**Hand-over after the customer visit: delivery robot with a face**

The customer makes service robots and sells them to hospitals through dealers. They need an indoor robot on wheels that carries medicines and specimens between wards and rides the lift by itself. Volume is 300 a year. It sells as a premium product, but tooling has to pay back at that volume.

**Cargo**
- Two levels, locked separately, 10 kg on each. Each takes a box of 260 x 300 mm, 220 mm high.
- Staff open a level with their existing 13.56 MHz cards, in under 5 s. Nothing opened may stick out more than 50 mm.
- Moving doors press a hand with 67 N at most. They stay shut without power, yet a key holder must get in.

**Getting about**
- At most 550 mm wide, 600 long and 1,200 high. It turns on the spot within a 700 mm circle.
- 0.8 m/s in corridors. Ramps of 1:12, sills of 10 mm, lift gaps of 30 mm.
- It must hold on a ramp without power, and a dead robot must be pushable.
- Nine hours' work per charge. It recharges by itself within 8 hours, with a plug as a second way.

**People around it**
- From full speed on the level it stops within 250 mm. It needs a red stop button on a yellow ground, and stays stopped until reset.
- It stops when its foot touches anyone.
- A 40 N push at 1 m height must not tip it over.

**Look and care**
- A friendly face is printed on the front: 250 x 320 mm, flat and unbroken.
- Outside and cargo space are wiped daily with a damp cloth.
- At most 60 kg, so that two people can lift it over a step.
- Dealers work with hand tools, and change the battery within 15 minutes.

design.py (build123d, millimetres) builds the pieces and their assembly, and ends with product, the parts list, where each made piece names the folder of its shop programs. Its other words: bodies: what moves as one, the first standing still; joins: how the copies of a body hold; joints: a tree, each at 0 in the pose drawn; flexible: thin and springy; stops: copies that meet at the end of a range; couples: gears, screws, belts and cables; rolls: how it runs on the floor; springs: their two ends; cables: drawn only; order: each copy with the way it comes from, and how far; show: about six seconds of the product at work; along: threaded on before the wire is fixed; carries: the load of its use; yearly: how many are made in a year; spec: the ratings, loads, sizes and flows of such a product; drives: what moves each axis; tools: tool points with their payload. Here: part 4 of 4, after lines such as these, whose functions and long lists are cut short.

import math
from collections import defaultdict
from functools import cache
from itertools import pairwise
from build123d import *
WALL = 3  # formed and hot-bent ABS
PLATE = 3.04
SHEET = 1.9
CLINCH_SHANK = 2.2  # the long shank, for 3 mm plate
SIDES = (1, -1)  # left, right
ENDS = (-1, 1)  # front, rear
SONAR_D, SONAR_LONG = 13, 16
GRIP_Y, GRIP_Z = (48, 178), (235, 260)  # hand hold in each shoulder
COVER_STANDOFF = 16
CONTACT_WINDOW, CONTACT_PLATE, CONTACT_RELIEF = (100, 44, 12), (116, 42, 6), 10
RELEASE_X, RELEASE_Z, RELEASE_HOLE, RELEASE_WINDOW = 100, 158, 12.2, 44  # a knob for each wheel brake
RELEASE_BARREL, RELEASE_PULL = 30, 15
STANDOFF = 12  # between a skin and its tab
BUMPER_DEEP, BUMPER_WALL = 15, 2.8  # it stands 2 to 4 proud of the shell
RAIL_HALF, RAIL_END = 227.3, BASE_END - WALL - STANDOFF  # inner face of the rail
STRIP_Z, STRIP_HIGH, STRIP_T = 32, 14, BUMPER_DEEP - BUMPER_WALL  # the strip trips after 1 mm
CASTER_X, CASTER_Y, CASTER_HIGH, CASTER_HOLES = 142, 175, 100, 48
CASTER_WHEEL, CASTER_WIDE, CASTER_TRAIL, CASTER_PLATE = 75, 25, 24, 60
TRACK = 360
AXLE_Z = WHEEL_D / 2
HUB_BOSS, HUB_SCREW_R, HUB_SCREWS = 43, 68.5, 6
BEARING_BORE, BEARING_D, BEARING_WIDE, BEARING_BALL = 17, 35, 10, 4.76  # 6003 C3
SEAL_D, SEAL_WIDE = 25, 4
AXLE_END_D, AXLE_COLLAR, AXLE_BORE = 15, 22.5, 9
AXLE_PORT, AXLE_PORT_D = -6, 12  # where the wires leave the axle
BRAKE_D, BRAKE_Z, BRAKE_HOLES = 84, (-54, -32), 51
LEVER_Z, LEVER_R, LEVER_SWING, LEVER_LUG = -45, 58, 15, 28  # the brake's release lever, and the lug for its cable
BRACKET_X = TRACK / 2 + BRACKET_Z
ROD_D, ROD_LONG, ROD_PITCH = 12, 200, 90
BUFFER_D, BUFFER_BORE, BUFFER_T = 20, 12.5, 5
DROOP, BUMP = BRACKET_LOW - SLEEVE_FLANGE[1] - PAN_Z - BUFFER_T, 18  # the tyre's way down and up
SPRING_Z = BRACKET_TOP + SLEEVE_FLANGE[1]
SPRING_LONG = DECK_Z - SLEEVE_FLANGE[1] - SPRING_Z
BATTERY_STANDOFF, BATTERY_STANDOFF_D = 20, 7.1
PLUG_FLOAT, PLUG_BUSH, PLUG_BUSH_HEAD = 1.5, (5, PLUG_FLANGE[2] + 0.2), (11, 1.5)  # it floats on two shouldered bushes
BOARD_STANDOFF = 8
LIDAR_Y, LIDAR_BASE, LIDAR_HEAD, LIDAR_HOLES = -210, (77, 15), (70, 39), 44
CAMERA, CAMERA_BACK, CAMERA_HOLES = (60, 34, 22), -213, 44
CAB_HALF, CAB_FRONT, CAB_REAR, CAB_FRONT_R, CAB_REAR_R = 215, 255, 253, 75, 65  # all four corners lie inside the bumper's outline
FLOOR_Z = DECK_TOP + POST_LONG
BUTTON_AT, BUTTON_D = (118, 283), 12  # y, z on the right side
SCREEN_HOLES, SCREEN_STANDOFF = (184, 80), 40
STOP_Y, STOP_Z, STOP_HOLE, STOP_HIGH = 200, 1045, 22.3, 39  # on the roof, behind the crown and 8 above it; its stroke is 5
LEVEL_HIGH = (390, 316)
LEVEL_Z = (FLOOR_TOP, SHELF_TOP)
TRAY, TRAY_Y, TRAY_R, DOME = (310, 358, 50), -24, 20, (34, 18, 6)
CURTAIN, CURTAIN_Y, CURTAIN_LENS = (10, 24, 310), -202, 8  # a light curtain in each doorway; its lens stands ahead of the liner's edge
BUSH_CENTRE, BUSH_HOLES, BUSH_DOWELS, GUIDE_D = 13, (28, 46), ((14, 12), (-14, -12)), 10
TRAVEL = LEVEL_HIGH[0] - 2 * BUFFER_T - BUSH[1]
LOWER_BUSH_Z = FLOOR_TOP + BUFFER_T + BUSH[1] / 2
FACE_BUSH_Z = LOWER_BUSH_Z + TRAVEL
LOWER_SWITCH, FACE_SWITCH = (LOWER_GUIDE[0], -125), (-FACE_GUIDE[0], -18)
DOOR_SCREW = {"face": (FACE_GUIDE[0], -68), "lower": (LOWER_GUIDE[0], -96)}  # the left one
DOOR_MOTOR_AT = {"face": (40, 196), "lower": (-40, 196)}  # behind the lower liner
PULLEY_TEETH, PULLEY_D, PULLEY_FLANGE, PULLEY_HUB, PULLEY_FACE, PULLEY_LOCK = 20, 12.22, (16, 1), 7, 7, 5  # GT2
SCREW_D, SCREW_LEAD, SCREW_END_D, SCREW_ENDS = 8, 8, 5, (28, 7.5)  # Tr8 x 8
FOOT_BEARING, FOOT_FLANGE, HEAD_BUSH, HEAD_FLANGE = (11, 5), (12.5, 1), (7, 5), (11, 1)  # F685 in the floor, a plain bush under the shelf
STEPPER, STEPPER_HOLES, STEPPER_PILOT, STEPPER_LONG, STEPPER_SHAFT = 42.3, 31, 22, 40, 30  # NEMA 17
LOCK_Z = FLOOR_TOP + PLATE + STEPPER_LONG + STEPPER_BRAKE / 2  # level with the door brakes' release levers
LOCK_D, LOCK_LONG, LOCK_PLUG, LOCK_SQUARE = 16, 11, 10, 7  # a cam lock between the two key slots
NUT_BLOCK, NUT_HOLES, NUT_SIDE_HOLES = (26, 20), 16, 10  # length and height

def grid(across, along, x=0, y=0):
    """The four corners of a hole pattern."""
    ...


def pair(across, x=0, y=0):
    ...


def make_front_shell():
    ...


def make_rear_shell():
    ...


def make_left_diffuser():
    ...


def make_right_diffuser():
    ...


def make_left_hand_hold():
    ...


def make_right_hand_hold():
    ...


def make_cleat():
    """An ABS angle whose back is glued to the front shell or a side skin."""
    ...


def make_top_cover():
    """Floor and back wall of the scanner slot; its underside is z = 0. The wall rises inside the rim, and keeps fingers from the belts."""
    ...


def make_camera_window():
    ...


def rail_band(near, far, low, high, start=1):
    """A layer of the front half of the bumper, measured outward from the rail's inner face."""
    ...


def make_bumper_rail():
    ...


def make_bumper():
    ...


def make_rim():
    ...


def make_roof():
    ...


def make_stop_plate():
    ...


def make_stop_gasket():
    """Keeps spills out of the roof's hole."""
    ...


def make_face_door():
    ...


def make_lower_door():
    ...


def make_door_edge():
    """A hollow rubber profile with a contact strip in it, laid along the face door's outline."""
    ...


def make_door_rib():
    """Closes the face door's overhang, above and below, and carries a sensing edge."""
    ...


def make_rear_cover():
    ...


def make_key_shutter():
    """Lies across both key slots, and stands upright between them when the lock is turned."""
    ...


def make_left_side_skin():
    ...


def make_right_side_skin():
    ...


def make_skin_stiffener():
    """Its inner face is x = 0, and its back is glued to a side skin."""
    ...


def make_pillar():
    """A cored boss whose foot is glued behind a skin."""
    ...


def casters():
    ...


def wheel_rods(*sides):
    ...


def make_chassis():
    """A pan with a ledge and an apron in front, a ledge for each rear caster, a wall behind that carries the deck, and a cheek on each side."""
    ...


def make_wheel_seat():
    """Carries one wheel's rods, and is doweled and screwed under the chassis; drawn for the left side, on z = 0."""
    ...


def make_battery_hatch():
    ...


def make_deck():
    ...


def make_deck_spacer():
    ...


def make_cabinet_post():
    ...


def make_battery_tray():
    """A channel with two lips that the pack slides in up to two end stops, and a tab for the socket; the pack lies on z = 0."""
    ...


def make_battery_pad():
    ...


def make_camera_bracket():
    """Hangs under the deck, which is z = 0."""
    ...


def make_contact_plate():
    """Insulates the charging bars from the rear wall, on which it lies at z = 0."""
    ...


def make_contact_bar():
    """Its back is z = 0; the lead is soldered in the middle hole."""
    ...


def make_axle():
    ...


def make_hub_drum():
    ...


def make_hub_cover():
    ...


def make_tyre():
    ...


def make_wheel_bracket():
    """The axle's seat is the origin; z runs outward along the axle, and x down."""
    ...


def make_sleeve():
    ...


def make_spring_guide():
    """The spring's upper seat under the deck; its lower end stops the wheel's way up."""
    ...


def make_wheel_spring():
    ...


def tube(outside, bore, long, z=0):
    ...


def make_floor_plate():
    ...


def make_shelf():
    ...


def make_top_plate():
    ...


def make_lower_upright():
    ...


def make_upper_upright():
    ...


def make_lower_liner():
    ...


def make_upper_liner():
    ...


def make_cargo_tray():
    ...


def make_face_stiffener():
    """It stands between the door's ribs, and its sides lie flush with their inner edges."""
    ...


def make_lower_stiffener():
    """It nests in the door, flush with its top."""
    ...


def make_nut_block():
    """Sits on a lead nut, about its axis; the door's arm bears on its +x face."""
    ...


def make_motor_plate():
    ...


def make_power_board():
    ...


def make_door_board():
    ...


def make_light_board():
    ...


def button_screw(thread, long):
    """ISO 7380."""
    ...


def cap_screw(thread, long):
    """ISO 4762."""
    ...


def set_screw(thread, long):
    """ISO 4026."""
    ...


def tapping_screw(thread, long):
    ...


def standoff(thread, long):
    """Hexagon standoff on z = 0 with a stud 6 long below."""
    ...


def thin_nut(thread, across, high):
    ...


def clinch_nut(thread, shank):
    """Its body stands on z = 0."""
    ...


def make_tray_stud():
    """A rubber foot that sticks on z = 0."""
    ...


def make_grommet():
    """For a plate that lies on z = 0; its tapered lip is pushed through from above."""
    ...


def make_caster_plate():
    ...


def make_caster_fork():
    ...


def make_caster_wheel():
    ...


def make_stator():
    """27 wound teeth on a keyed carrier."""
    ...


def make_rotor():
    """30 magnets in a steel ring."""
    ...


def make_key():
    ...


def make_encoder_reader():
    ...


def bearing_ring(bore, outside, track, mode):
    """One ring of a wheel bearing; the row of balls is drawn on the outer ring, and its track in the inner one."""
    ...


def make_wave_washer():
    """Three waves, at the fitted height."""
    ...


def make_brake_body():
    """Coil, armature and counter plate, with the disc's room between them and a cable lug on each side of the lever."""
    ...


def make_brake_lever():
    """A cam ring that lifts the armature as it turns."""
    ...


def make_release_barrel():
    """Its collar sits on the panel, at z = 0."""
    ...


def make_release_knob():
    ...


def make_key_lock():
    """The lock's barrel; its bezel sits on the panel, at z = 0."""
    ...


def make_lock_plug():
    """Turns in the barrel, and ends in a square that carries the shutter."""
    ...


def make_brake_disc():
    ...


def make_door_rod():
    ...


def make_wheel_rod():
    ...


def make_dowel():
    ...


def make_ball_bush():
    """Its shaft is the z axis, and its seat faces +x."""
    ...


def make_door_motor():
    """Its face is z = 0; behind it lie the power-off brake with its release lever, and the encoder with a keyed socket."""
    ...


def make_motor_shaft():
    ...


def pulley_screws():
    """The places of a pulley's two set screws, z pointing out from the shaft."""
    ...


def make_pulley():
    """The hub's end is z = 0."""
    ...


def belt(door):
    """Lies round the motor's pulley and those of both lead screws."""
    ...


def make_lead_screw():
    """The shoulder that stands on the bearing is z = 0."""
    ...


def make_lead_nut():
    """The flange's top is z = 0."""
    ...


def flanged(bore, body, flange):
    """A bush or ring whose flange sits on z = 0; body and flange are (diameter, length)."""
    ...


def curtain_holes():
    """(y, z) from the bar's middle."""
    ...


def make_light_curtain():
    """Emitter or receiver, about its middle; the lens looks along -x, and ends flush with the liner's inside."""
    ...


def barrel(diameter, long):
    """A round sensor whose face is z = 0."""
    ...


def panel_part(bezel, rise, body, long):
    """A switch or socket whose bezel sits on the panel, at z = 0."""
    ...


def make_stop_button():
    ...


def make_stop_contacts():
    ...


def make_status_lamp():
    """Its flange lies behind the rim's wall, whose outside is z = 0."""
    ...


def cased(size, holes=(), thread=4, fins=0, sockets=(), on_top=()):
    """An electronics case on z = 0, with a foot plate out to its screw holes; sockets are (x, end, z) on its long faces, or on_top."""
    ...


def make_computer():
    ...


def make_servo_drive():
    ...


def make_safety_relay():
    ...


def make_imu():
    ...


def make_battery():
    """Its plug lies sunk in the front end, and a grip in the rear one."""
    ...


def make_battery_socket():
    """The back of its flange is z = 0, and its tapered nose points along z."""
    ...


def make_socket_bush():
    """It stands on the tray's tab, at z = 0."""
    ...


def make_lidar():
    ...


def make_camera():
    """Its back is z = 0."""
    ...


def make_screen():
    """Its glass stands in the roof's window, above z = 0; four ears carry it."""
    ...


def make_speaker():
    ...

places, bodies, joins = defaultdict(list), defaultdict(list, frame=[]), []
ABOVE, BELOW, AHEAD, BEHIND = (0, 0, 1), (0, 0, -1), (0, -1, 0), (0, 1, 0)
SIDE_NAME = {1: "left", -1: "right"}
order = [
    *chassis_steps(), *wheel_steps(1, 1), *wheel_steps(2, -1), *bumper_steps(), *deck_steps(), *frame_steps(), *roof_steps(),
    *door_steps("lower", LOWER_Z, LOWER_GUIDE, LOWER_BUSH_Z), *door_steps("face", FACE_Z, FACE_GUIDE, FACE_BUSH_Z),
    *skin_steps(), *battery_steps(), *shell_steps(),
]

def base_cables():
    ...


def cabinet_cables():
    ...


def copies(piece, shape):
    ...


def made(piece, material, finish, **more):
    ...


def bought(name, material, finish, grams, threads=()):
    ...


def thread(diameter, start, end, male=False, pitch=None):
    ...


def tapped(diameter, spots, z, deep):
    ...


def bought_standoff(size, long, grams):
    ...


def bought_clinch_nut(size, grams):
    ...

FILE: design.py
def axes():
    joints = [{"name": "key shutter", "type": "hinge", "on": "frame", "moves": "key shutter", "at": [0, CAB_REAR, LOCK_Z], "axis": list(BEHIND),
               "range": [0, 90], "holds_by": ["Key lock-1", "Lock plug-1"]}]
    for number, (side, name) in enumerate(SIDE_NAME.items(), 1):
        carrier, hub = f"{name} carrier", [side * TRACK / 2, 0, AXLE_Z]
        joints += [
            {"name": f"{name} suspension", "type": "slide", "on": "frame", "moves": carrier, "at": [side * BRACKET_X, 0, AXLE_Z], "axis": list(ABOVE), "range": [-DROOP, BUMP], "holds_by": "load"},
            {"name": f"{name} wheel", "type": "hinge", "on": carrier, "moves": f"{name} wheel", "at": hub, "axis": [1, 0, 0]},
            {"name": f"{name} release", "type": "slide", "on": "frame", "moves": f"{name} release knob", "at": [side * RELEASE_X, RAIL_END, RELEASE_Z], "axis": list(BEHIND),
             "range": [0, RELEASE_PULL], "holds_by": [f"Release barrel-{number}", f"Release knob-{number}"]},
            {"name": f"{name} brake lever", "type": "hinge", "on": carrier, "moves": f"{name} brake lever", "at": hub, "axis": [-1, 0, 0], "range": [0, LEVER_SWING]},
        ]
    for number, (x, y) in enumerate(casters(), 1):
        name = f"caster {number}"
        joints += [
            {"name": f"{name} swivel", "type": "hinge", "on": "frame", "moves": f"{name} fork", "at": [x, y, CASTER_HIGH], "axis": [0, 0, 1]},
            {"name": f"{name} wheel", "type": "hinge", "on": f"{name} fork", "moves": f"{name} wheel", "at": [x, y + CASTER_TRAIL, CASTER_WHEEL / 2], "axis": [1, 0, 0]},
        ]
    for door, z, way in (("face", FACE_BUSH_Z, -1), ("lower", LOWER_BUSH_Z, 1)):
        x, y = DOOR_SCREW[door]
        turning = {f"{door} {name} screw": (side * x, y) for side, name in SIDE_NAME.items()} | {f"{door} motor": DOOR_MOTOR_AT[door]}
        joints.append({"name": f"{door} door", "type": "slide", "on": "frame", "moves": f"{door} door", "at": [0, y, z], "axis": [0, 0, way], "range": [0, TRAVEL]})
        joints += [{"name": name, "type": "hinge", "on": "frame", "moves": name, "at": [*spot, FLOOR_Z], "axis": [0, 0, -way]} for name, spot in turning.items()]
    return joints


def couples():
    found = [
        {"follows": f"{name} brake lever", "drive": f"{name} release", "ratio": LEVER_SWING / RELEASE_PULL, "cable": True}
        for name in SIDE_NAME.values()
    ]
    for k, door in enumerate(DOOR_SCREW):
        found += [
            {"follows": f"{door} {name} screw", "drive": f"{door} door", "ratio": 360 / SCREW_LEAD, "between": [f"Lead screw-{n}", f"Lead nut-{n}"], "unit": True}
            for n, name in enumerate(SIDE_NAME.values(), 2 * k + 1)
        ]
        found.append({"follows": f"{door} motor", "drive": f"{door} left screw", "between": [f"Pulley-{3 * k + 3}", f"Pulley-{3 * k + 1}"], "belt": f"{door.title()} belt-1"})
    return found


if __name__ == "__main__":
    assembly = Compound(children=[
        *copies("Chassis", make_chassis()),  # Chassis
        *copies("Deck", make_deck()),  # Deck
        *copies("Deck spacer", make_deck_spacer()),  # Deck spacer
        *copies("Cabinet post", make_cabinet_post()),  # Cabinet post
        *copies("Axle", make_axle()),  # Axle
        *copies("Hub drum", make_hub_drum()),  # Hub drum
        *copies("Hub cover", make_hub_cover()),  # Hub cover
        *copies("Tyre", make_tyre()),  # Tyre
        *copies("Wheel bracket", make_wheel_bracket()),  # Wheel bracket
        *copies("Wheel seat", make_wheel_seat()),  # Wheel seat
        *copies("Sleeve", make_sleeve()),  # Sleeve
        *copies("Wheel spring", make_wheel_spring()),  # Wheel spring
        *copies("Spring guide", make_spring_guide()),  # Spring guide
        *copies("Battery hatch", make_battery_hatch()),  # Battery hatch
        *copies("Battery tray", make_battery_tray()),  # Battery tray
        *copies("Battery pad", make_battery_pad()),  # Battery pad
        *copies("Camera bracket", make_camera_bracket()),  # Camera bracket
        *copies("Contact plate", make_contact_plate()),  # Contact plate
        *copies("Contact bar", make_contact_bar()),  # Contact bar
        *copies("Power board", make_power_board()),  # Power board
        *copies("Door board", make_door_board()),  # Door board
        *copies("Light board", make_light_board()),  # Light board
        *copies("Bumper rail", make_bumper_rail()),  # Bumper rail
        *copies("Bumper", make_bumper()),  # Bumper
        *copies("Front shell", make_front_shell()),  # Front shell
        *copies("Rear shell", make_rear_shell()),  # Rear shell
        *copies("Cleat", make_cleat()),  # Cleat
        *copies("Left diffuser", make_left_diffuser()),  # Left diffuser
        *copies("Right diffuser", make_right_diffuser()),  # Right diffuser
        *copies("Left hand hold", make_left_hand_hold()),  # Left hand hold
        *copies("Right hand hold", make_right_hand_hold()),  # Right hand hold
        *copies("Camera window", make_camera_window()),  # Camera window
        *copies("Top cover", make_top_cover()),  # Top cover
        *copies("Rim", make_rim()),  # Rim
        *copies("Floor plate", make_floor_plate()),  # Floor plate
        *copies("Shelf", make_shelf()),  # Shelf
        *copies("Top plate", make_top_plate()),  # Top plate
        *copies("Stop plate", make_stop_plate()),  # Stop plate
        *copies("Stop gasket", make_stop_gasket()),  # Stop gasket
        *copies("Lower upright", make_lower_upright()),  # Lower upright
        *copies("Upper upright", make_upper_upright()),  # Upper upright
        *copies("Lower liner", make_lower_liner()),  # Lower liner
        *copies("Upper liner", make_upper_liner()),  # Upper liner
        *copies("Cargo tray", make_cargo_tray()),  # Cargo tray
        *copies("Face door", make_face_door()),  # Face door
        *copies("Lower door", make_lower_door()),  # Lower door
        *copies("Door rib", make_door_rib()),  # Door rib
        *copies("Face stiffener", make_face_stiffener()),  # Face stiffener
        *copies("Lower stiffener", make_lower_stiffener()),  # Lower stiffener
        *copies("Nut block", make_nut_block()),  # Nut block
        *copies("Motor plate", make_motor_plate()),  # Motor plate
        *copies("Left side skin", make_left_side_skin()),  # Left side skin
        *copies("Right side skin", make_right_side_skin()),  # Right side skin
        *copies("Skin stiffener", make_skin_stiffener()),  # Skin stiffener
        *copies("Rear cover", make_rear_cover()),  # Rear cover
        *copies("Key shutter", make_key_shutter()),  # Key shutter
        *copies("Roof", make_roof()),  # Roof
        *copies("Pillar", make_pillar()),  # Pillar
        *copies("Caster plate", make_caster_plate()),  # Caster plate
        *copies("Caster fork", make_caster_fork()),  # Caster fork
        *copies("Caster wheel", make_caster_wheel()),  # Caster wheel
        *copies("Stator", make_stator()),  # Stator
        *copies("Magnet ring", make_rotor()),  # Magnet ring
        *copies("Key", make_key()),  # Key
        *copies("Encoder ring", tube(50, HUB_BOSS + 0.05, 4)),  # Encoder ring
        *copies("Encoder reader", make_encoder_reader()),  # Encoder reader
        *copies("Bearing inner ring", bearing_ring(BEARING_BORE, 22.8, BEARING_BALL + 0.06, Mode.SUBTRACT)),  # Bearing inner ring
        *copies("Bearing outer ring", bearing_ring(22.9, BEARING_D, BEARING_BALL, Mode.ADD)),  # Bearing outer ring
        *copies("Wave washer", make_wave_washer()),  # Wave washer
        *copies("Shaft seal", tube(SEAL_D + 0.04, BEARING_BORE - 0.1, SEAL_WIDE)),  # Shaft seal
        *copies("Brake", make_brake_body()),  # Brake
        *copies("Brake disc", make_brake_disc()),  # Brake disc
        *copies("Brake lever", make_brake_lever()),  # Brake lever
        *copies("Release barrel", make_release_barrel()),  # Release barrel
        *copies("Release knob", make_release_knob()),  # Release knob
        *copies("Wheel rod", make_wheel_rod()),  # Wheel rod
        *copies("Door rod", make_door_rod()),  # Door rod
        *copies("Buffer washer", tube(BUFFER_D, BUFFER_BORE, BUFFER_T)),  # Buffer washer
        *copies("Door edge", make_door_edge()),  # Door edge
        *copies("Ball bush", make_ball_bush()),  # Ball bush
        *copies("Door motor", make_door_motor()),  # Door motor
        *copies("Motor shaft", make_motor_shaft()),  # Motor shaft
        *copies("Pulley", make_pulley()),  # Pulley
        *copies("Face belt", belt("face")),  # Face belt
        *copies("Lower belt", belt("lower")),  # Lower belt
        *copies("Lead screw", make_lead_screw()),  # Lead screw
        *copies("Lead nut", make_lead_nut()),  # Lead nut
        *copies("Foot bearing inner ring", tube(SCREW_D, SCREW_END_D + 0.02, FOOT_BEARING[1])),  # Foot bearing inner ring
        *copies("Foot bearing outer ring", flanged(SCREW_D + 0.1, (FOOT_BEARING[0] - 0.02, FOOT_BEARING[1]), FOOT_FLANGE)),  # Foot bearing outer ring
        *copies("Head bush", flanged(SCREW_END_D + 0.05, (HEAD_BUSH[0] + 0.04, HEAD_BUSH[1]), HEAD_FLANGE)),  # Head bush
        *copies("Curtain emitter", make_light_curtain()),  # Curtain emitter
        *copies("Curtain receiver", make_light_curtain()),  # Curtain receiver
        *copies("Door switch", barrel(8, 25)),  # Door switch
        *copies("Battery", make_battery()),  # Battery
        *copies("Battery socket", make_battery_socket()),  # Battery socket
        *copies("Socket bush", make_socket_bush()),  # Socket bush
        *copies("Servo drive", make_servo_drive()),  # Servo drive
        *copies("Computer", make_computer()),  # Computer
        *copies("Safety relay", make_safety_relay()),  # Safety relay
        *copies("Inertial unit", make_imu()),  # Inertial unit
        *copies("Lidar", make_lidar()),  # Lidar
        *copies("Depth camera", make_camera()),  # Depth camera
        *copies("Sonar", barrel(SONAR_D - 0.1, SONAR_LONG)),  # Sonar
        *copies("Switch strip", rail_band(PLATE, PLATE + STRIP_T, STRIP_Z - STRIP_HIGH / 2, STRIP_Z + STRIP_HIGH / 2, 5)),  # Switch strip
        *copies("Main switch", panel_part(19, 2, 16, 20)),  # Main switch
        *copies("Nut M16x1", thin_nut(16, 19, 3)),  # Nut M16x1
        *copies("Axle bush", tube(AXLE_BORE - 0.05, AXLE_BORE - 1, 8)),  # Axle bush
        *copies("Port bush", tube(AXLE_PORT_D - 0.05, AXLE_PORT_D - 1, 5.5)),  # Port bush
        *copies("Lead bush", flanged(6, (CONTACT_RELIEF + 0.04, 4), (13, 1))),  # Lead bush
        *copies("Charge socket", panel_part(10, 2, 8, 13)),  # Charge socket
        *copies("Key lock", make_key_lock()),  # Key lock
        *copies("Lock plug", make_lock_plug()),  # Lock plug
        *copies("Power button", panel_part(14, 2, BUTTON_D, 18)),  # Power button
        *copies("Status lamp", make_status_lamp()),  # Status lamp
        *copies("Stop button", make_stop_button()),  # Stop button
        *copies("Stop button nut", tube(29, 22, 6)),  # Stop button nut
        *copies("Stop contacts", make_stop_contacts()),  # Stop contacts
        *copies("Screen", make_screen()),  # Screen
        *copies("Card reader", cased((60, 40, 8))),  # Card reader
        *copies("Speaker", make_speaker()),  # Speaker
        *copies("Aerial", cased((20, 100, 5))),  # Aerial
        *copies("Grommet", make_grommet()),  # Grommet
        *copies("Standoff M3x8", standoff(3, BOARD_STANDOFF)),  # Standoff M3x8
        *copies("Standoff M4x12", standoff(4, STANDOFF)),  # Standoff M4x12
        *copies("Standoff M4x16", standoff(4, COVER_STANDOFF)),  # Standoff M4x16
        *copies("Standoff M4x40", standoff(4, SCREEN_STANDOFF)),  # Standoff M4x40
        *copies("Clinch standoff M4x20", tube(BATTERY_STANDOFF_D, 4, BATTERY_STANDOFF)),  # Clinch standoff M4x20
        *copies("Tray stud", make_tray_stud()),  # Tray stud
        *copies("Clinch nut M4", clinch_nut(4, CLINCH_SHANK)),  # Clinch nut M4
        *copies("Clinch nut M6", clinch_nut(6, CLINCH_SHANK)),  # Clinch nut M6
        *copies("Dowel 4x10", make_dowel()),  # Dowel 4x10
        *copies("Nut M8x1", thin_nut(8, 13, 4)),  # Nut M8x1
        *copies("Nut M12x1", thin_nut(12, 14, 3)),  # Nut M12x1
        *copies("Screw M3x6", button_screw(3, 6)),  # Screw M3x6
        *copies("Screw M3x8", button_screw(3, 8)),  # Screw M3x8
        *copies("Screw M4x8", button_screw(4, 8)),  # Screw M4x8
        *copies("Screw M4x10", button_screw(4, 10)),  # Screw M4x10
        *copies("Screw M4x12", button_screw(4, 12)),  # Screw M4x12
        *copies("Screw M5x10", button_screw(5, 10)),  # Screw M5x10
        *copies("Screw M5x12", button_screw(5, 12)),  # Screw M5x12
        *copies("Screw M6x10", button_screw(6, 10)),  # Screw M6x10
        *copies("Screw M6x12", button_screw(6, 12)),  # Screw M6x12
        *copies("Screw M6x16", button_screw(6, 16)),  # Screw M6x16
        *copies("Screw M8x20", button_screw(8, 20)),  # Screw M8x20
        *copies("Cap screw M3x25", cap_screw(3, 25)),  # Cap screw M3x25
        *copies("Cap screw M4x35", cap_screw(4, 35)),  # Cap screw M4x35
        *copies("Set screw M3x5", set_screw(3, PULLEY_LOCK)),  # Set screw M3x5
        *copies("Set screw M6x25", set_screw(6, 25)),  # Set screw M6x25
        *copies("Tapping screw 2.9x9.5", tapping_screw(2.9, 9.5)),  # Tapping screw 2.9x9.5
        *copies("Tapping screw 3.5x13", tapping_screw(3.5, 13)),  # Tapping screw 3.5x13
    ])

WHITE, ALUMINIUM, SHEET_ALUMINIUM = "#f4f4f0 plastic", "aluminium 6061-T6", "aluminium 5052-H32"
CASTER = "swivel castor, top plate 60 x 60, 75 x 25 polyurethane, 60 kg"
HUB_MOTOR = "frameless outrunner hub motor 128 x 24, 24 V 250 W, 6.5 N m, Hall sensors"
ENCODER = "magnetic encoder ring and reader 50, bore 43, 4096 lines"
BEARING = "sealed ball bearing 6003 C3, 17 x 35 x 10"
BRAKE = "flat spring-applied brake 4 N m, 24 V 10 W, bore 32 with flats, 84 x 22, with a hand release lever and its monitoring switch"
RELEASE = "turn-to-lock control cable, M12 panel knob, 15 mm travel"
DOOR_MOTOR = "stepper motor 17 x 40 with a 1000 line encoder and a 0.3 N m power-off brake with a release lever"
LEAD_SCREW = "lead screw Tr8 x 8, 422 long, ends turned to 5, with its flange nut"
SCREW_BEARING = "flanged ball bearing F685, 5 x 11 x 5"
BATTERY_SOCKET = "blind-mate battery connector, 2 x 50 A and 3 signal pins, floating 1.5 mm on its two bushes"
STOP = "emergency stop switch with a red mushroom head, for a 22 mm hole, 2 NC"
CAM_LOCK = "short cam lock with key, barrel M16 x 1 and 11 long, quarter turn, 7 mm square for the cam"

product = {
    "name": "Indoor delivery robot",
    "yearly": 300,
    "pieces": {
        **made("Chassis", "mild steel S235", "dark grey paint"),
        **made("Deck", SHEET_ALUMINIUM, "aluminium"),
        **made("Deck spacer", ALUMINIUM, "aluminium"),
        **made("Cabinet post", ALUMINIUM, "aluminium"),
        **made("Axle", "steel C45", "blackened steel"),
        **made("Hub drum", ALUMINIUM, "black anodised aluminium"),
        **made("Hub cover", ALUMINIUM, "black anodised aluminium"),
        **made("Tyre", "rubber NR", "grey rubber"),
        **made("Wheel bracket", ALUMINIUM, "aluminium"),
        **made("Wheel seat", "mild steel S235", "zinc steel"),
        **made("Sleeve", "phosphor bronze", "bronze"),
        **made("Wheel spring", "spring steel", "blackened steel"),
        **made("Spring guide", "acetal (POM)", "black plastic"),
        **made("Battery hatch", SHEET_ALUMINIUM, "aluminium"),
        **made("Battery tray", SHEET_ALUMINIUM, "aluminium"),
        **made("Battery pad", "foam", "black foam"),
        **made("Camera bracket", SHEET_ALUMINIUM, "aluminium"),
        **made("Contact plate", "ABS", "black plastic"),
        **made("Contact bar", "brass C360", "nickel"),
        **made("Power board", "FR4", "green"),
        **made("Door board", "FR4", "green"),
        **made("Light board", "FR4", "white"),
        **made("Bumper rail", "mild steel S235", "zinc steel"),
        **made("Bumper", "rubber EPDM", "#12456e rubber"),
        **made("Front shell", "ABS", WHITE),
        **made("Rear shell", "ABS", WHITE),
        **made("Cleat", "ABS", WHITE),
        **made("Left diffuser", "resin", "#dceaff plastic"),
        **made("Right diffuser", "resin", "#dceaff plastic"),
        **made("Left hand hold", "ABS", "#8d8c8e plastic"),
        **made("Right hand hold", "ABS", "#8d8c8e plastic"),
        **made("Camera window", "acrylic", "#5a3a58 plastic"),
        **made("Top cover", "ABS", "#6f7f9c plastic"),
        **made("Rim", "ABS", WHITE),
        **made("Floor plate", SHEET_ALUMINIUM, "aluminium", threads=[thread(8, (*LOWER_SWITCH, 0), (*LOWER_SWITCH, PLATE), pitch=1)]),

        **made("Shelf", SHEET_ALUMINIUM, "aluminium", threads=[thread(8, (*FACE_SWITCH, 0), (*FACE_SWITCH, PLATE), pitch=1)]),
        **made("Top plate", SHEET_ALUMINIUM, "aluminium"),
        **made("Stop plate", "ABS", "yellow plastic"),
        **made("Stop gasket", "foam", "black foam"),
        **made("Lower upright", ALUMINIUM, "aluminium"),
        **made("Upper upright", ALUMINIUM, "aluminium"),
        **made("Lower liner", "ABS", "light grey plastic"),
        **made("Upper liner", "ABS", "light grey plastic"),
        **made("Cargo tray", "ABS", "grey plastic"),
        **made("Face door", "ABS", WHITE),
        **made("Lower door", "ABS", WHITE),
        **made("Door rib", "ABS", WHITE),
        **made("Face stiffener", SHEET_ALUMINIUM, "aluminium"),
        **made("Lower stiffener", SHEET_ALUMINIUM, "aluminium"),
        **made("Nut block", ALUMINIUM, "aluminium"),
        **made("Motor plate", SHEET_ALUMINIUM, "aluminium"),
        **made("Left side skin", "ABS", WHITE),
        **made("Right side skin", "ABS", WHITE),
        **made("Skin stiffener", ALUMINIUM, "aluminium"),
        **made("Rear cover", "ABS", WHITE),
        **made("Key shutter", SHEET_ALUMINIUM, "aluminium"),
        **made("Roof", "ABS", WHITE),
        **made("Pillar", "ABS", WHITE),
        "Caster plate": bought(CASTER, "zinc steel", "zinc steel", 86),
        "Caster fork": bought(CASTER, "zinc steel", "zinc steel", 120),
        "Caster wheel": bought(CASTER, "polyurethane", "grey", 85),
        "Stator": bought(HUB_MOTOR, "laminated steel and copper", "copper", 1250),
        "Magnet ring": bought(HUB_MOTOR, "steel ring with neodymium magnets", "nickel", 520),
        "Key": bought("parallel key DIN6885 A 6 x 6 x 14", "steel C45", "steel", 4),
        "Encoder ring": bought(ENCODER, "bonded ferrite", "black", 8),
        "Encoder reader": bought(ENCODER, "epoxy", "black plastic", 4),
        "Bearing inner ring": bought(BEARING, "bearing steel 100Cr6", "ground steel", 12),
        "Bearing outer ring": bought(BEARING, "bearing steel 100Cr6", "ground steel", 28),
        "Wave washer": bought("wave washer 17.2 x 22.5 x 0.25, 1.5 high when free", "spring steel", "spring steel", 0.3) | {"flexible": True},
        "Shaft seal": bought("rotary shaft seal 17 x 25 x 4, nbr", "rubber NBR", "black rubber", 2),
        "Brake": bought(BRAKE, "steel", "zinc steel", 560, tapped(4, grid(BRAKE_HOLES, BRAKE_HOLES), BRAKE_Z[0], 12)),
        "Brake disc": bought(BRAKE, "friction lining on steel", "dark grey", 45),
        "Brake lever": bought(BRAKE, "steel", "zinc steel", 15),
        "Release barrel": bought(RELEASE, "brass", "nickel", 24, [thread(12, (0, 0, 0), (0, 0, -RELEASE_BARREL), True, 1)]),
        "Release knob": bought(RELEASE, "steel and PA6", "red plastic", 9),
        "Wheel rod": bought("hardened linear shaft 12 h6 x 200, both ends tapped M6", "hardened shaft steel", "ground steel", 170, tapped(6, [(0, 0)], 0, 18) + tapped(6, [(0, 0)], ROD_LONG, -18)),
        "Door rod": bought("hardened linear shaft 10 h6 x 390, both ends tapped M5", "hardened shaft steel", "ground steel", 235, tapped(5, [(0, 0)], 0, 15) + tapped(5, [(0, 0)], LEVEL_HIGH[0], -15)),
        "Buffer washer": bought("rubber buffer washer 12.5 x 20 x 5", "rubber", "black rubber", 1.2),
        "Ball bush": bought("housed linear ball bush 10 long, block 40 x 68 x 26, with two dowel holes", "aluminium and steel", "aluminium", 165,
                            [thread(5, (BUSH_CENTRE, y, z), (BUSH_CENTRE - 12, y, z)) for y, z in grid(*BUSH_HOLES)]),
        "Door motor": bought(DOOR_MOTOR, "laminated steel", "black paint", 460, tapped(3, grid(STEPPER_HOLES, STEPPER_HOLES), 0, -4.5)),
        "Motor shaft": bought(DOOR_MOTOR, "stainless steel 303", "steel", 6),
        "Pulley": bought("timing pulley GT2, 20 teeth, 6 mm belt, bore 5", "aluminium", "aluminium", 6, [thread(3, spot.position, (spot * Pos(0, 0, 5.5)).position) for spot in pulley_screws()]),
        "Face belt": bought("timing belt round-tooth 2 mm, 6 wide, endless, 1058 long", "rubber", "black rubber", 8) | {"flexible": True},
        "Lower belt": bought("timing belt round-tooth 2 mm, 6 wide, endless, 1084 long", "rubber", "black rubber", 8) | {"flexible": True},
        "Lead screw": bought(LEAD_SCREW, "stainless steel 304", "rolled steel", 131),
        "Lead nut": bought(LEAD_SCREW, "brass", "brass", 14, tapped(3, [(0, end * NUT_HOLES / 2) for end in ENDS], 0, -3.5)),
        "Foot bearing inner ring": bought(SCREW_BEARING, "bearing steel 100Cr6", "ground steel", 0.8),
        "Foot bearing outer ring": bought(SCREW_BEARING, "bearing steel 100Cr6", "ground steel", 1.4),
        "Head bush": bought("flanged plain bush 5 x 7 x 5, flange 11, plastic", "acetal", "dark grey plastic", 0.2),
        **{f"Curtain {end}": bought(f"slim light curtain {end} 13 x 24 x 310, beams every 10 mm, cascadable, 24 V 1 W", "aluminium", "black anodised aluminium", 90,
                                    [thread(3, (-CURTAIN[0] / 2, y, z), (CURTAIN[0] / 2, y, z)) for y, z in curtain_holes()]) for end in ("emitter", "receiver")},
        "Door edge": bought("sensing edge 17 x 12, 515 long, for an 8k2 loop, trips at 15 N after 2 mm, 5 mm overtravel", "rubber EPDM", "#f4f4f0 rubber", 65),
        "Door switch": bought("inductive proximity switch M8 x 25, 2 mm on all metals, PNP, 24 V", "brass", "nickel", 12, [thread(8, (0, 0, 0), (0, 0, -25), True, 1)]),
        "Battery": bought("LiFePO4 battery pack 25.6 V 24 Ah, 40 A, with protection board, thermistor and coulomb counter on RS485", "cells in an ABS case", "blue plastic", 5000),
        "Battery socket": bought(BATTERY_SOCKET, "PA6", "black plastic", 27),
        "Socket bush": bought(BATTERY_SOCKET, "brass", "nickel", 1.5, tapped(3, [(0, 0)], 0, PLUG_BUSH[1] + PLUG_BUSH_HEAD[1])),
        "Servo drive": bought("two-channel brushless servo drive 24 to 48 V, 2 x 15 A, 30 A peak, CAN, two-channel safe torque off", "aluminium", "black paint", 420),
        "Computer": bought("fanless embedded computer 9 to 36 V, 20 W, Wi-Fi and LTE", "aluminium", "dark grey paint", 800),
        "Safety relay": bought("two-channel safety relay 24 V 2 W with edge, muting and reset inputs, and delayed force-guided outputs", "PA6", "yellow plastic", 140),
        "Inertial unit": bought("six-axis inertial unit, USB 5 V", "aluminium", "red paint", 30),
        "Lidar": bought("2D lidar sensor 30 m, USB 5 V 2 W", "PC", "black plastic", 190, tapped(3, grid(LIDAR_HOLES, LIDAR_HOLES), 0, 6)),
        "Depth camera": bought("time-of-flight depth camera, USB 5 V 3 W", "aluminium", "black paint", 70, tapped(3, pair(CAMERA_HOLES), 0, 6)),
        "Sonar": bought("ultrasonic range sensor 13 mm, 12 V, RS485", "aluminium", "black plastic", 6),
        "Switch strip": bought("safety edge switch strip 14 x 12, 850 long, 1 mm travel", "rubber EPDM", "yellow rubber", 90),
        "Main switch": bought("latching panel push switch 16 mm, 5 A", "stainless steel", "steel", 14, [thread(16, (0, 0, 0), (0, 0, -14), True, 1)]),
        "Nut M16x1": bought("panel nut M16 x 1, 19 across flats", "brass", "nickel", 2.5, [thread(16, (0, 0, 0), (0, 0, 3), pitch=1)]),
        "Axle bush": bought("nylon wire bush 8 x 9 x 8", "nylon", "black plastic", 0.1),
        "Port bush": bought("nylon wire bush 11 x 12 x 5.5", "nylon", "black plastic", 0.1),
        "Lead bush": bought("flanged nylon wire bush 6 x 10 x 4, flange 13", "nylon", "black plastic", 0.3),
        "Charge socket": bought("charging socket 5.5 x 2.1, M8, 5 A", "brass", "nickel", 4, [thread(8, (0, 0, 0), (0, 0, -8), True, 1)]),
        "Key lock": bought(CAM_LOCK, "brass", "nickel", 14, [thread(16, (0, 0, 0), (0, 0, -LOCK_LONG), True, 1)]),
        "Lock plug": bought(CAM_LOCK, "brass", "nickel", 9, tapped(5, [(0, 0)], -LOCK_LONG - SHEET, 11)),
        "Power button": bought("panel push button 12 mm, momentary, 2 A", "brass", "black paint", 8, [thread(12, (0, 0, 0), (0, 0, -12), True, 1)]),
        "Status lamp": bought("LED bar indicator 40 x 6, 5 V", "PC", "#7f9a86 plastic", 4),
        "Stop button": bought(STOP, "PA6", "red plastic", 28, [thread(22, (0, 0, -0.5), (0, 0, -13), True, 1.5)]),
        "Stop button nut": bought(STOP, "PA6", "grey plastic", 4, [thread(22, (0, 0, 0), (0, 0, 6), pitch=1.5)]),
        "Stop contacts": bought(STOP, "PA6", "grey plastic", 28),
        "Screen": bought("7 inch touch display module, USB 5 V 3 W", "glass", "#c3cff5", 230),
        "Card reader": bought("RFID card reader module 13.56 MHz, 5 V", "ABS", "black plastic", 20),
        "Speaker": bought("speaker 50 mm, 8 ohm 2 W", "steel", "black paint", 35),
        "Aerial": bought("adhesive Wi-Fi and LTE aerial 100 x 20", "ABS", "black plastic", 12),
        "Grommet": bought("rubber grommet for a 30 mm hole, 30 x 24, 3 mm panel", "rubber", "black rubber", 4),
        "Standoff M3x8": bought_standoff(3, BOARD_STANDOFF, 1.7),
        "Standoff M4x12": bought_standoff(4, STANDOFF, 4),
        "Standoff M4x16": bought_standoff(4, COVER_STANDOFF, 5.5),
        "Standoff M4x40": bought_standoff(4, SCREEN_STANDOFF, 14),
        "Clinch standoff M4x20": {"bought": "STANDOFF M4x20"},
        "Tray stud": {"bought": "FOOT 20x5"},
        "Clinch nut M4": bought_clinch_nut(4, 0.8),
        "Clinch nut M6": bought_clinch_nut(6, 2.6),
        "Dowel 4x10": {"bought": "ISO2338 4x10"},
        "Nut M8x1": {"bought": "ISO4035 M8x1"},
        "Nut M12x1": bought("panel nut M12 x 1, 14 across flats", "brass", "nickel", 1.5, [thread(12, (0, 0, 0), (0, 0, 3), pitch=1)]),
        "Screw M3x6": {"bought": "ISO7380 M3x6"},
        "Screw M3x8": {"bought": "ISO7380 M3x8"},
        "Screw M4x8": {"bought": "ISO7380 M4x8"},
        "Screw M4x10": {"bought": "ISO7380 M4x10"},
        "Screw M4x12": {"bought": "ISO7380 M4x12"},
        "Screw M5x10": {"bought": "ISO7380 M5x10"},
        "Screw M5x12": {"bought": "ISO7380 M5x12"},
        "Screw M6x10": {"bought": "ISO7380 M6x10"},
        "Screw M6x12": {"bought": "ISO7380 M6x12"},
        "Screw M6x16": {"bought": "ISO7380 M6x16"},
        "Screw M8x20": {"bought": "ISO7380 M8x20"},
        "Cap screw M3x25": {"bought": "ISO4762 M3x25"},
        "Cap screw M4x35": {"bought": "ISO4762 M4x35"},
        "Set screw M3x5": {"bought": "ISO4026 M3x5"},
        "Set screw M6x25": {"bought": "ISO4026 M6x25"},
        "Tapping screw 2.9x9.5": {"bought": "TAPPING 2.9x9.5"},
        "Tapping screw 3.5x13": {"bought": "TAPPING 3.5x13"},
    },
    "bodies": dict(bodies),
    "joins": joins,
    "joints": axes(),
    "stops": [
        {"joint": "left suspension", "at": -DROOP, "between": ["Sleeve-1", "Buffer washer-1"]},
        {"joint": "left suspension", "at": BUMP, "between": ["Buffer washer-3", "Spring guide-1"]},
        {"joint": "right suspension", "at": -DROOP, "between": ["Sleeve-5", "Buffer washer-5"]},
        {"joint": "right suspension", "at": BUMP, "between": ["Buffer washer-7", "Spring guide-3"]},
        {"joint": "lower door", "at": 0, "between": ["Ball bush-1", "Buffer washer-9"]},
        {"joint": "lower door", "at": TRAVEL, "between": ["Ball bush-1", "Buffer washer-13"]},
        {"joint": "face door", "at": 0, "between": ["Ball bush-3", "Buffer washer-15"]},
        {"joint": "face door", "at": TRAVEL, "between": ["Ball bush-3", "Buffer washer-11"]},
    ],
    "springs": [
        {"copy": f"Wheel spring-{k}", "from": [f"{SIDE_NAME[math.copysign(1, x)]} carrier", [x, y, SPRING_Z]], "to": ["frame", [x, y, SPRING_Z + SPRING_LONG]]}
        for k, (x, y) in enumerate(wheel_rods(*SIDES), 1)
    ],
    "couples": couples(),
    "drives": [
        *[{"joint": f"{name} wheel", "by": [f"Stator-{k}", f"Magnet ring-{k}"], "rated": 6.5, "peak": 16, "speed": 540, "brake": True} for k, name in enumerate(SIDE_NAME.values(), 1)],
        # The drivers are set so that a door stalls at 33 N, or 46 N if its screws reach 70% efficiency: with its weight, under the 67 N that a hand may bear.
        *[{"joint": f"{door} door", "by": [f"Door motor-{k}", f"Motor shaft-{k}"], "rated": 33, "peak": 33, "speed": 80, "brake": True} for k, door in enumerate(DOOR_SCREW, 1)],
    ],
    "rolls": {
        "along": list(AHEAD),
        "wheels": [["left wheel", "Tyre-1"], ["right wheel", "Tyre-2"], *[[f"caster {k} wheel", f"Caster wheel-{k}"] for k in (1, 2, 3, 4)]],
    },
    "tools": [{"on": f"Cargo tray-{k}", "at": [0, TRAY_Y, z + WALL], "payload_kg": 10} for k, z in enumerate(LEVEL_Z, 1)],
    "carries": [{"on": [f"Cargo tray-{k}"], "newtons": 100} for k in (1, 2)],
    # Battery, 25.6 V, 30 A at most: from its socket two 4 mm2 leads to the power board, where a 30 A fuse comes first; a third lead brings its gauge on to the RS485 bus.
    # Drive rail, 25.6 V, 11 A rated, 26 A peak: through the drive relay to the servo drive, and from it to each stator by three phase wires
    #   and one lead for Hall sensors and encoder. First the controller charges the rail for 0.3 s, by a transistor through a resettable fuse and a 22 ohm
    #   wirewound resistor; the relay closes only if the rail has come up. With both off the rail is dead, and the controller reads it to find a welded contact.
    #   A diode leads what the motors give back past the open relay into the battery.
    # Control rail, 25.6 V, 5 A fuse, through the main switch, then a fuse for each branch: computer 1 A (fuse 2 A); safety relay 0.1 A with the door rail (3 A);
    #   door board with light curtains 0.3 A (2 A); the power board's converters 0.3 A (1 A).
    # Door rail, 25.6 V, 2.7 A, through the safety relay's own contacts: both wheel brakes, 0.4 A each by its own fuse (1 A), switch and lead;
    #   both stepper drivers with the door brakes 1.8 A (2 A). The drive relay's coil has a second contact and a 0.5 A fuse.
    #   A diode on the door board leads what a door's motor gives back into the control rail.
    # 12 V, 1 A, from the power board: light boards 0.12 A each; six sonars on two RS485 chains.
    # 5 V, 1 A, on power and door board: its controller; on the door board also both encoders, card reader, speaker, status lamp and power button.
    # Door board: for each door one stepper driver, one brake switch, and inputs for its encoder and shut switch; one input for both doorways' light curtains,
    #   and one for the face door's sensing edges. A broken beam, a pressed edge, a cut lead or a motor that lags its steps stops the door and runs it back.
    #   If the other level is open, both doors run together, the closing one 0.5 s ahead, and whatever blocks one stops both.
    #   In a stop and without power both door brakes are shut, and hold the doors where they are. The service key turns a shutter aside, and a slim tool then frees them.
    # Computer: CAN to the servo drive, RS485 to both boards, USB with 5 V to lidar, camera, inertial unit and screen; two aerials.
    # Stop button, 2 NC, and both bumper strips feed the safety relay. By its lead to the servo drive it has the wheels braked at 2 m/s2, and 0.5 s later
    #   opens both torque-off channels, the drive relay and the door rail: all motors dead, both wheel brakes shut. It stays off until the power board resets it.
    #   On the board's back-off line it mutes one pressed strip for 2 s, so that the robot can creep away from what it touched. The button is never muted.
    # The lidar slows the robot to 0.1 m/s before anything can reach the bumper, and it reverses no faster.
    # Each wheel brake is freed without power by its knob on the back; the lever's switch then keeps the drive off.
    # Charging, 29.2 V, 5 A: from the contact bars or the socket, through a diode and a 7.5 A fuse, so the bars are dead to touch.
    "cables": base_cables() + cabinet_cables(),
    "order": order,
    "show": [
        {"light": True, "seconds": 0.3},
        {"move": {"roll": 600}, "seconds": 1.6},
        {"move": {"face door": TRAVEL}, "seconds": 1.2},
        {"move": {"face door": 0}, "seconds": 1},
        {"move": {"lower door": TRAVEL}, "seconds": 1.2},
        {"move": {"lower door": 0}, "seconds": 1},
        {"move": {"roll": 0}, "seconds": 1.4},
    ],
    "spec": {
        "size": [2 * (RAIL_HALF + PLATE + BUMPER_DEEP), 2 * (RAIL_END + PLATE + BUMPER_DEEP), STOP_Z + STOP_HIGH],
        "grams": 48000,
        "volts": 25.6,
        "watts": 60,
        "run_hours": 9,
        "loads": [
            {"on": "Left hand hold-1", "newtons": 260, "way": list(ABOVE), "at": [205, sum(GRIP_Y) / 2, GRIP_Z[1]]},  # half the robot; the right one is its mirror image
            {"on": "Stop button-1", "newtons": 200, "way": list(BELOW), "at": [0, STOP_Y, STOP_Z + STOP_HIGH]},
        ],
    },
}
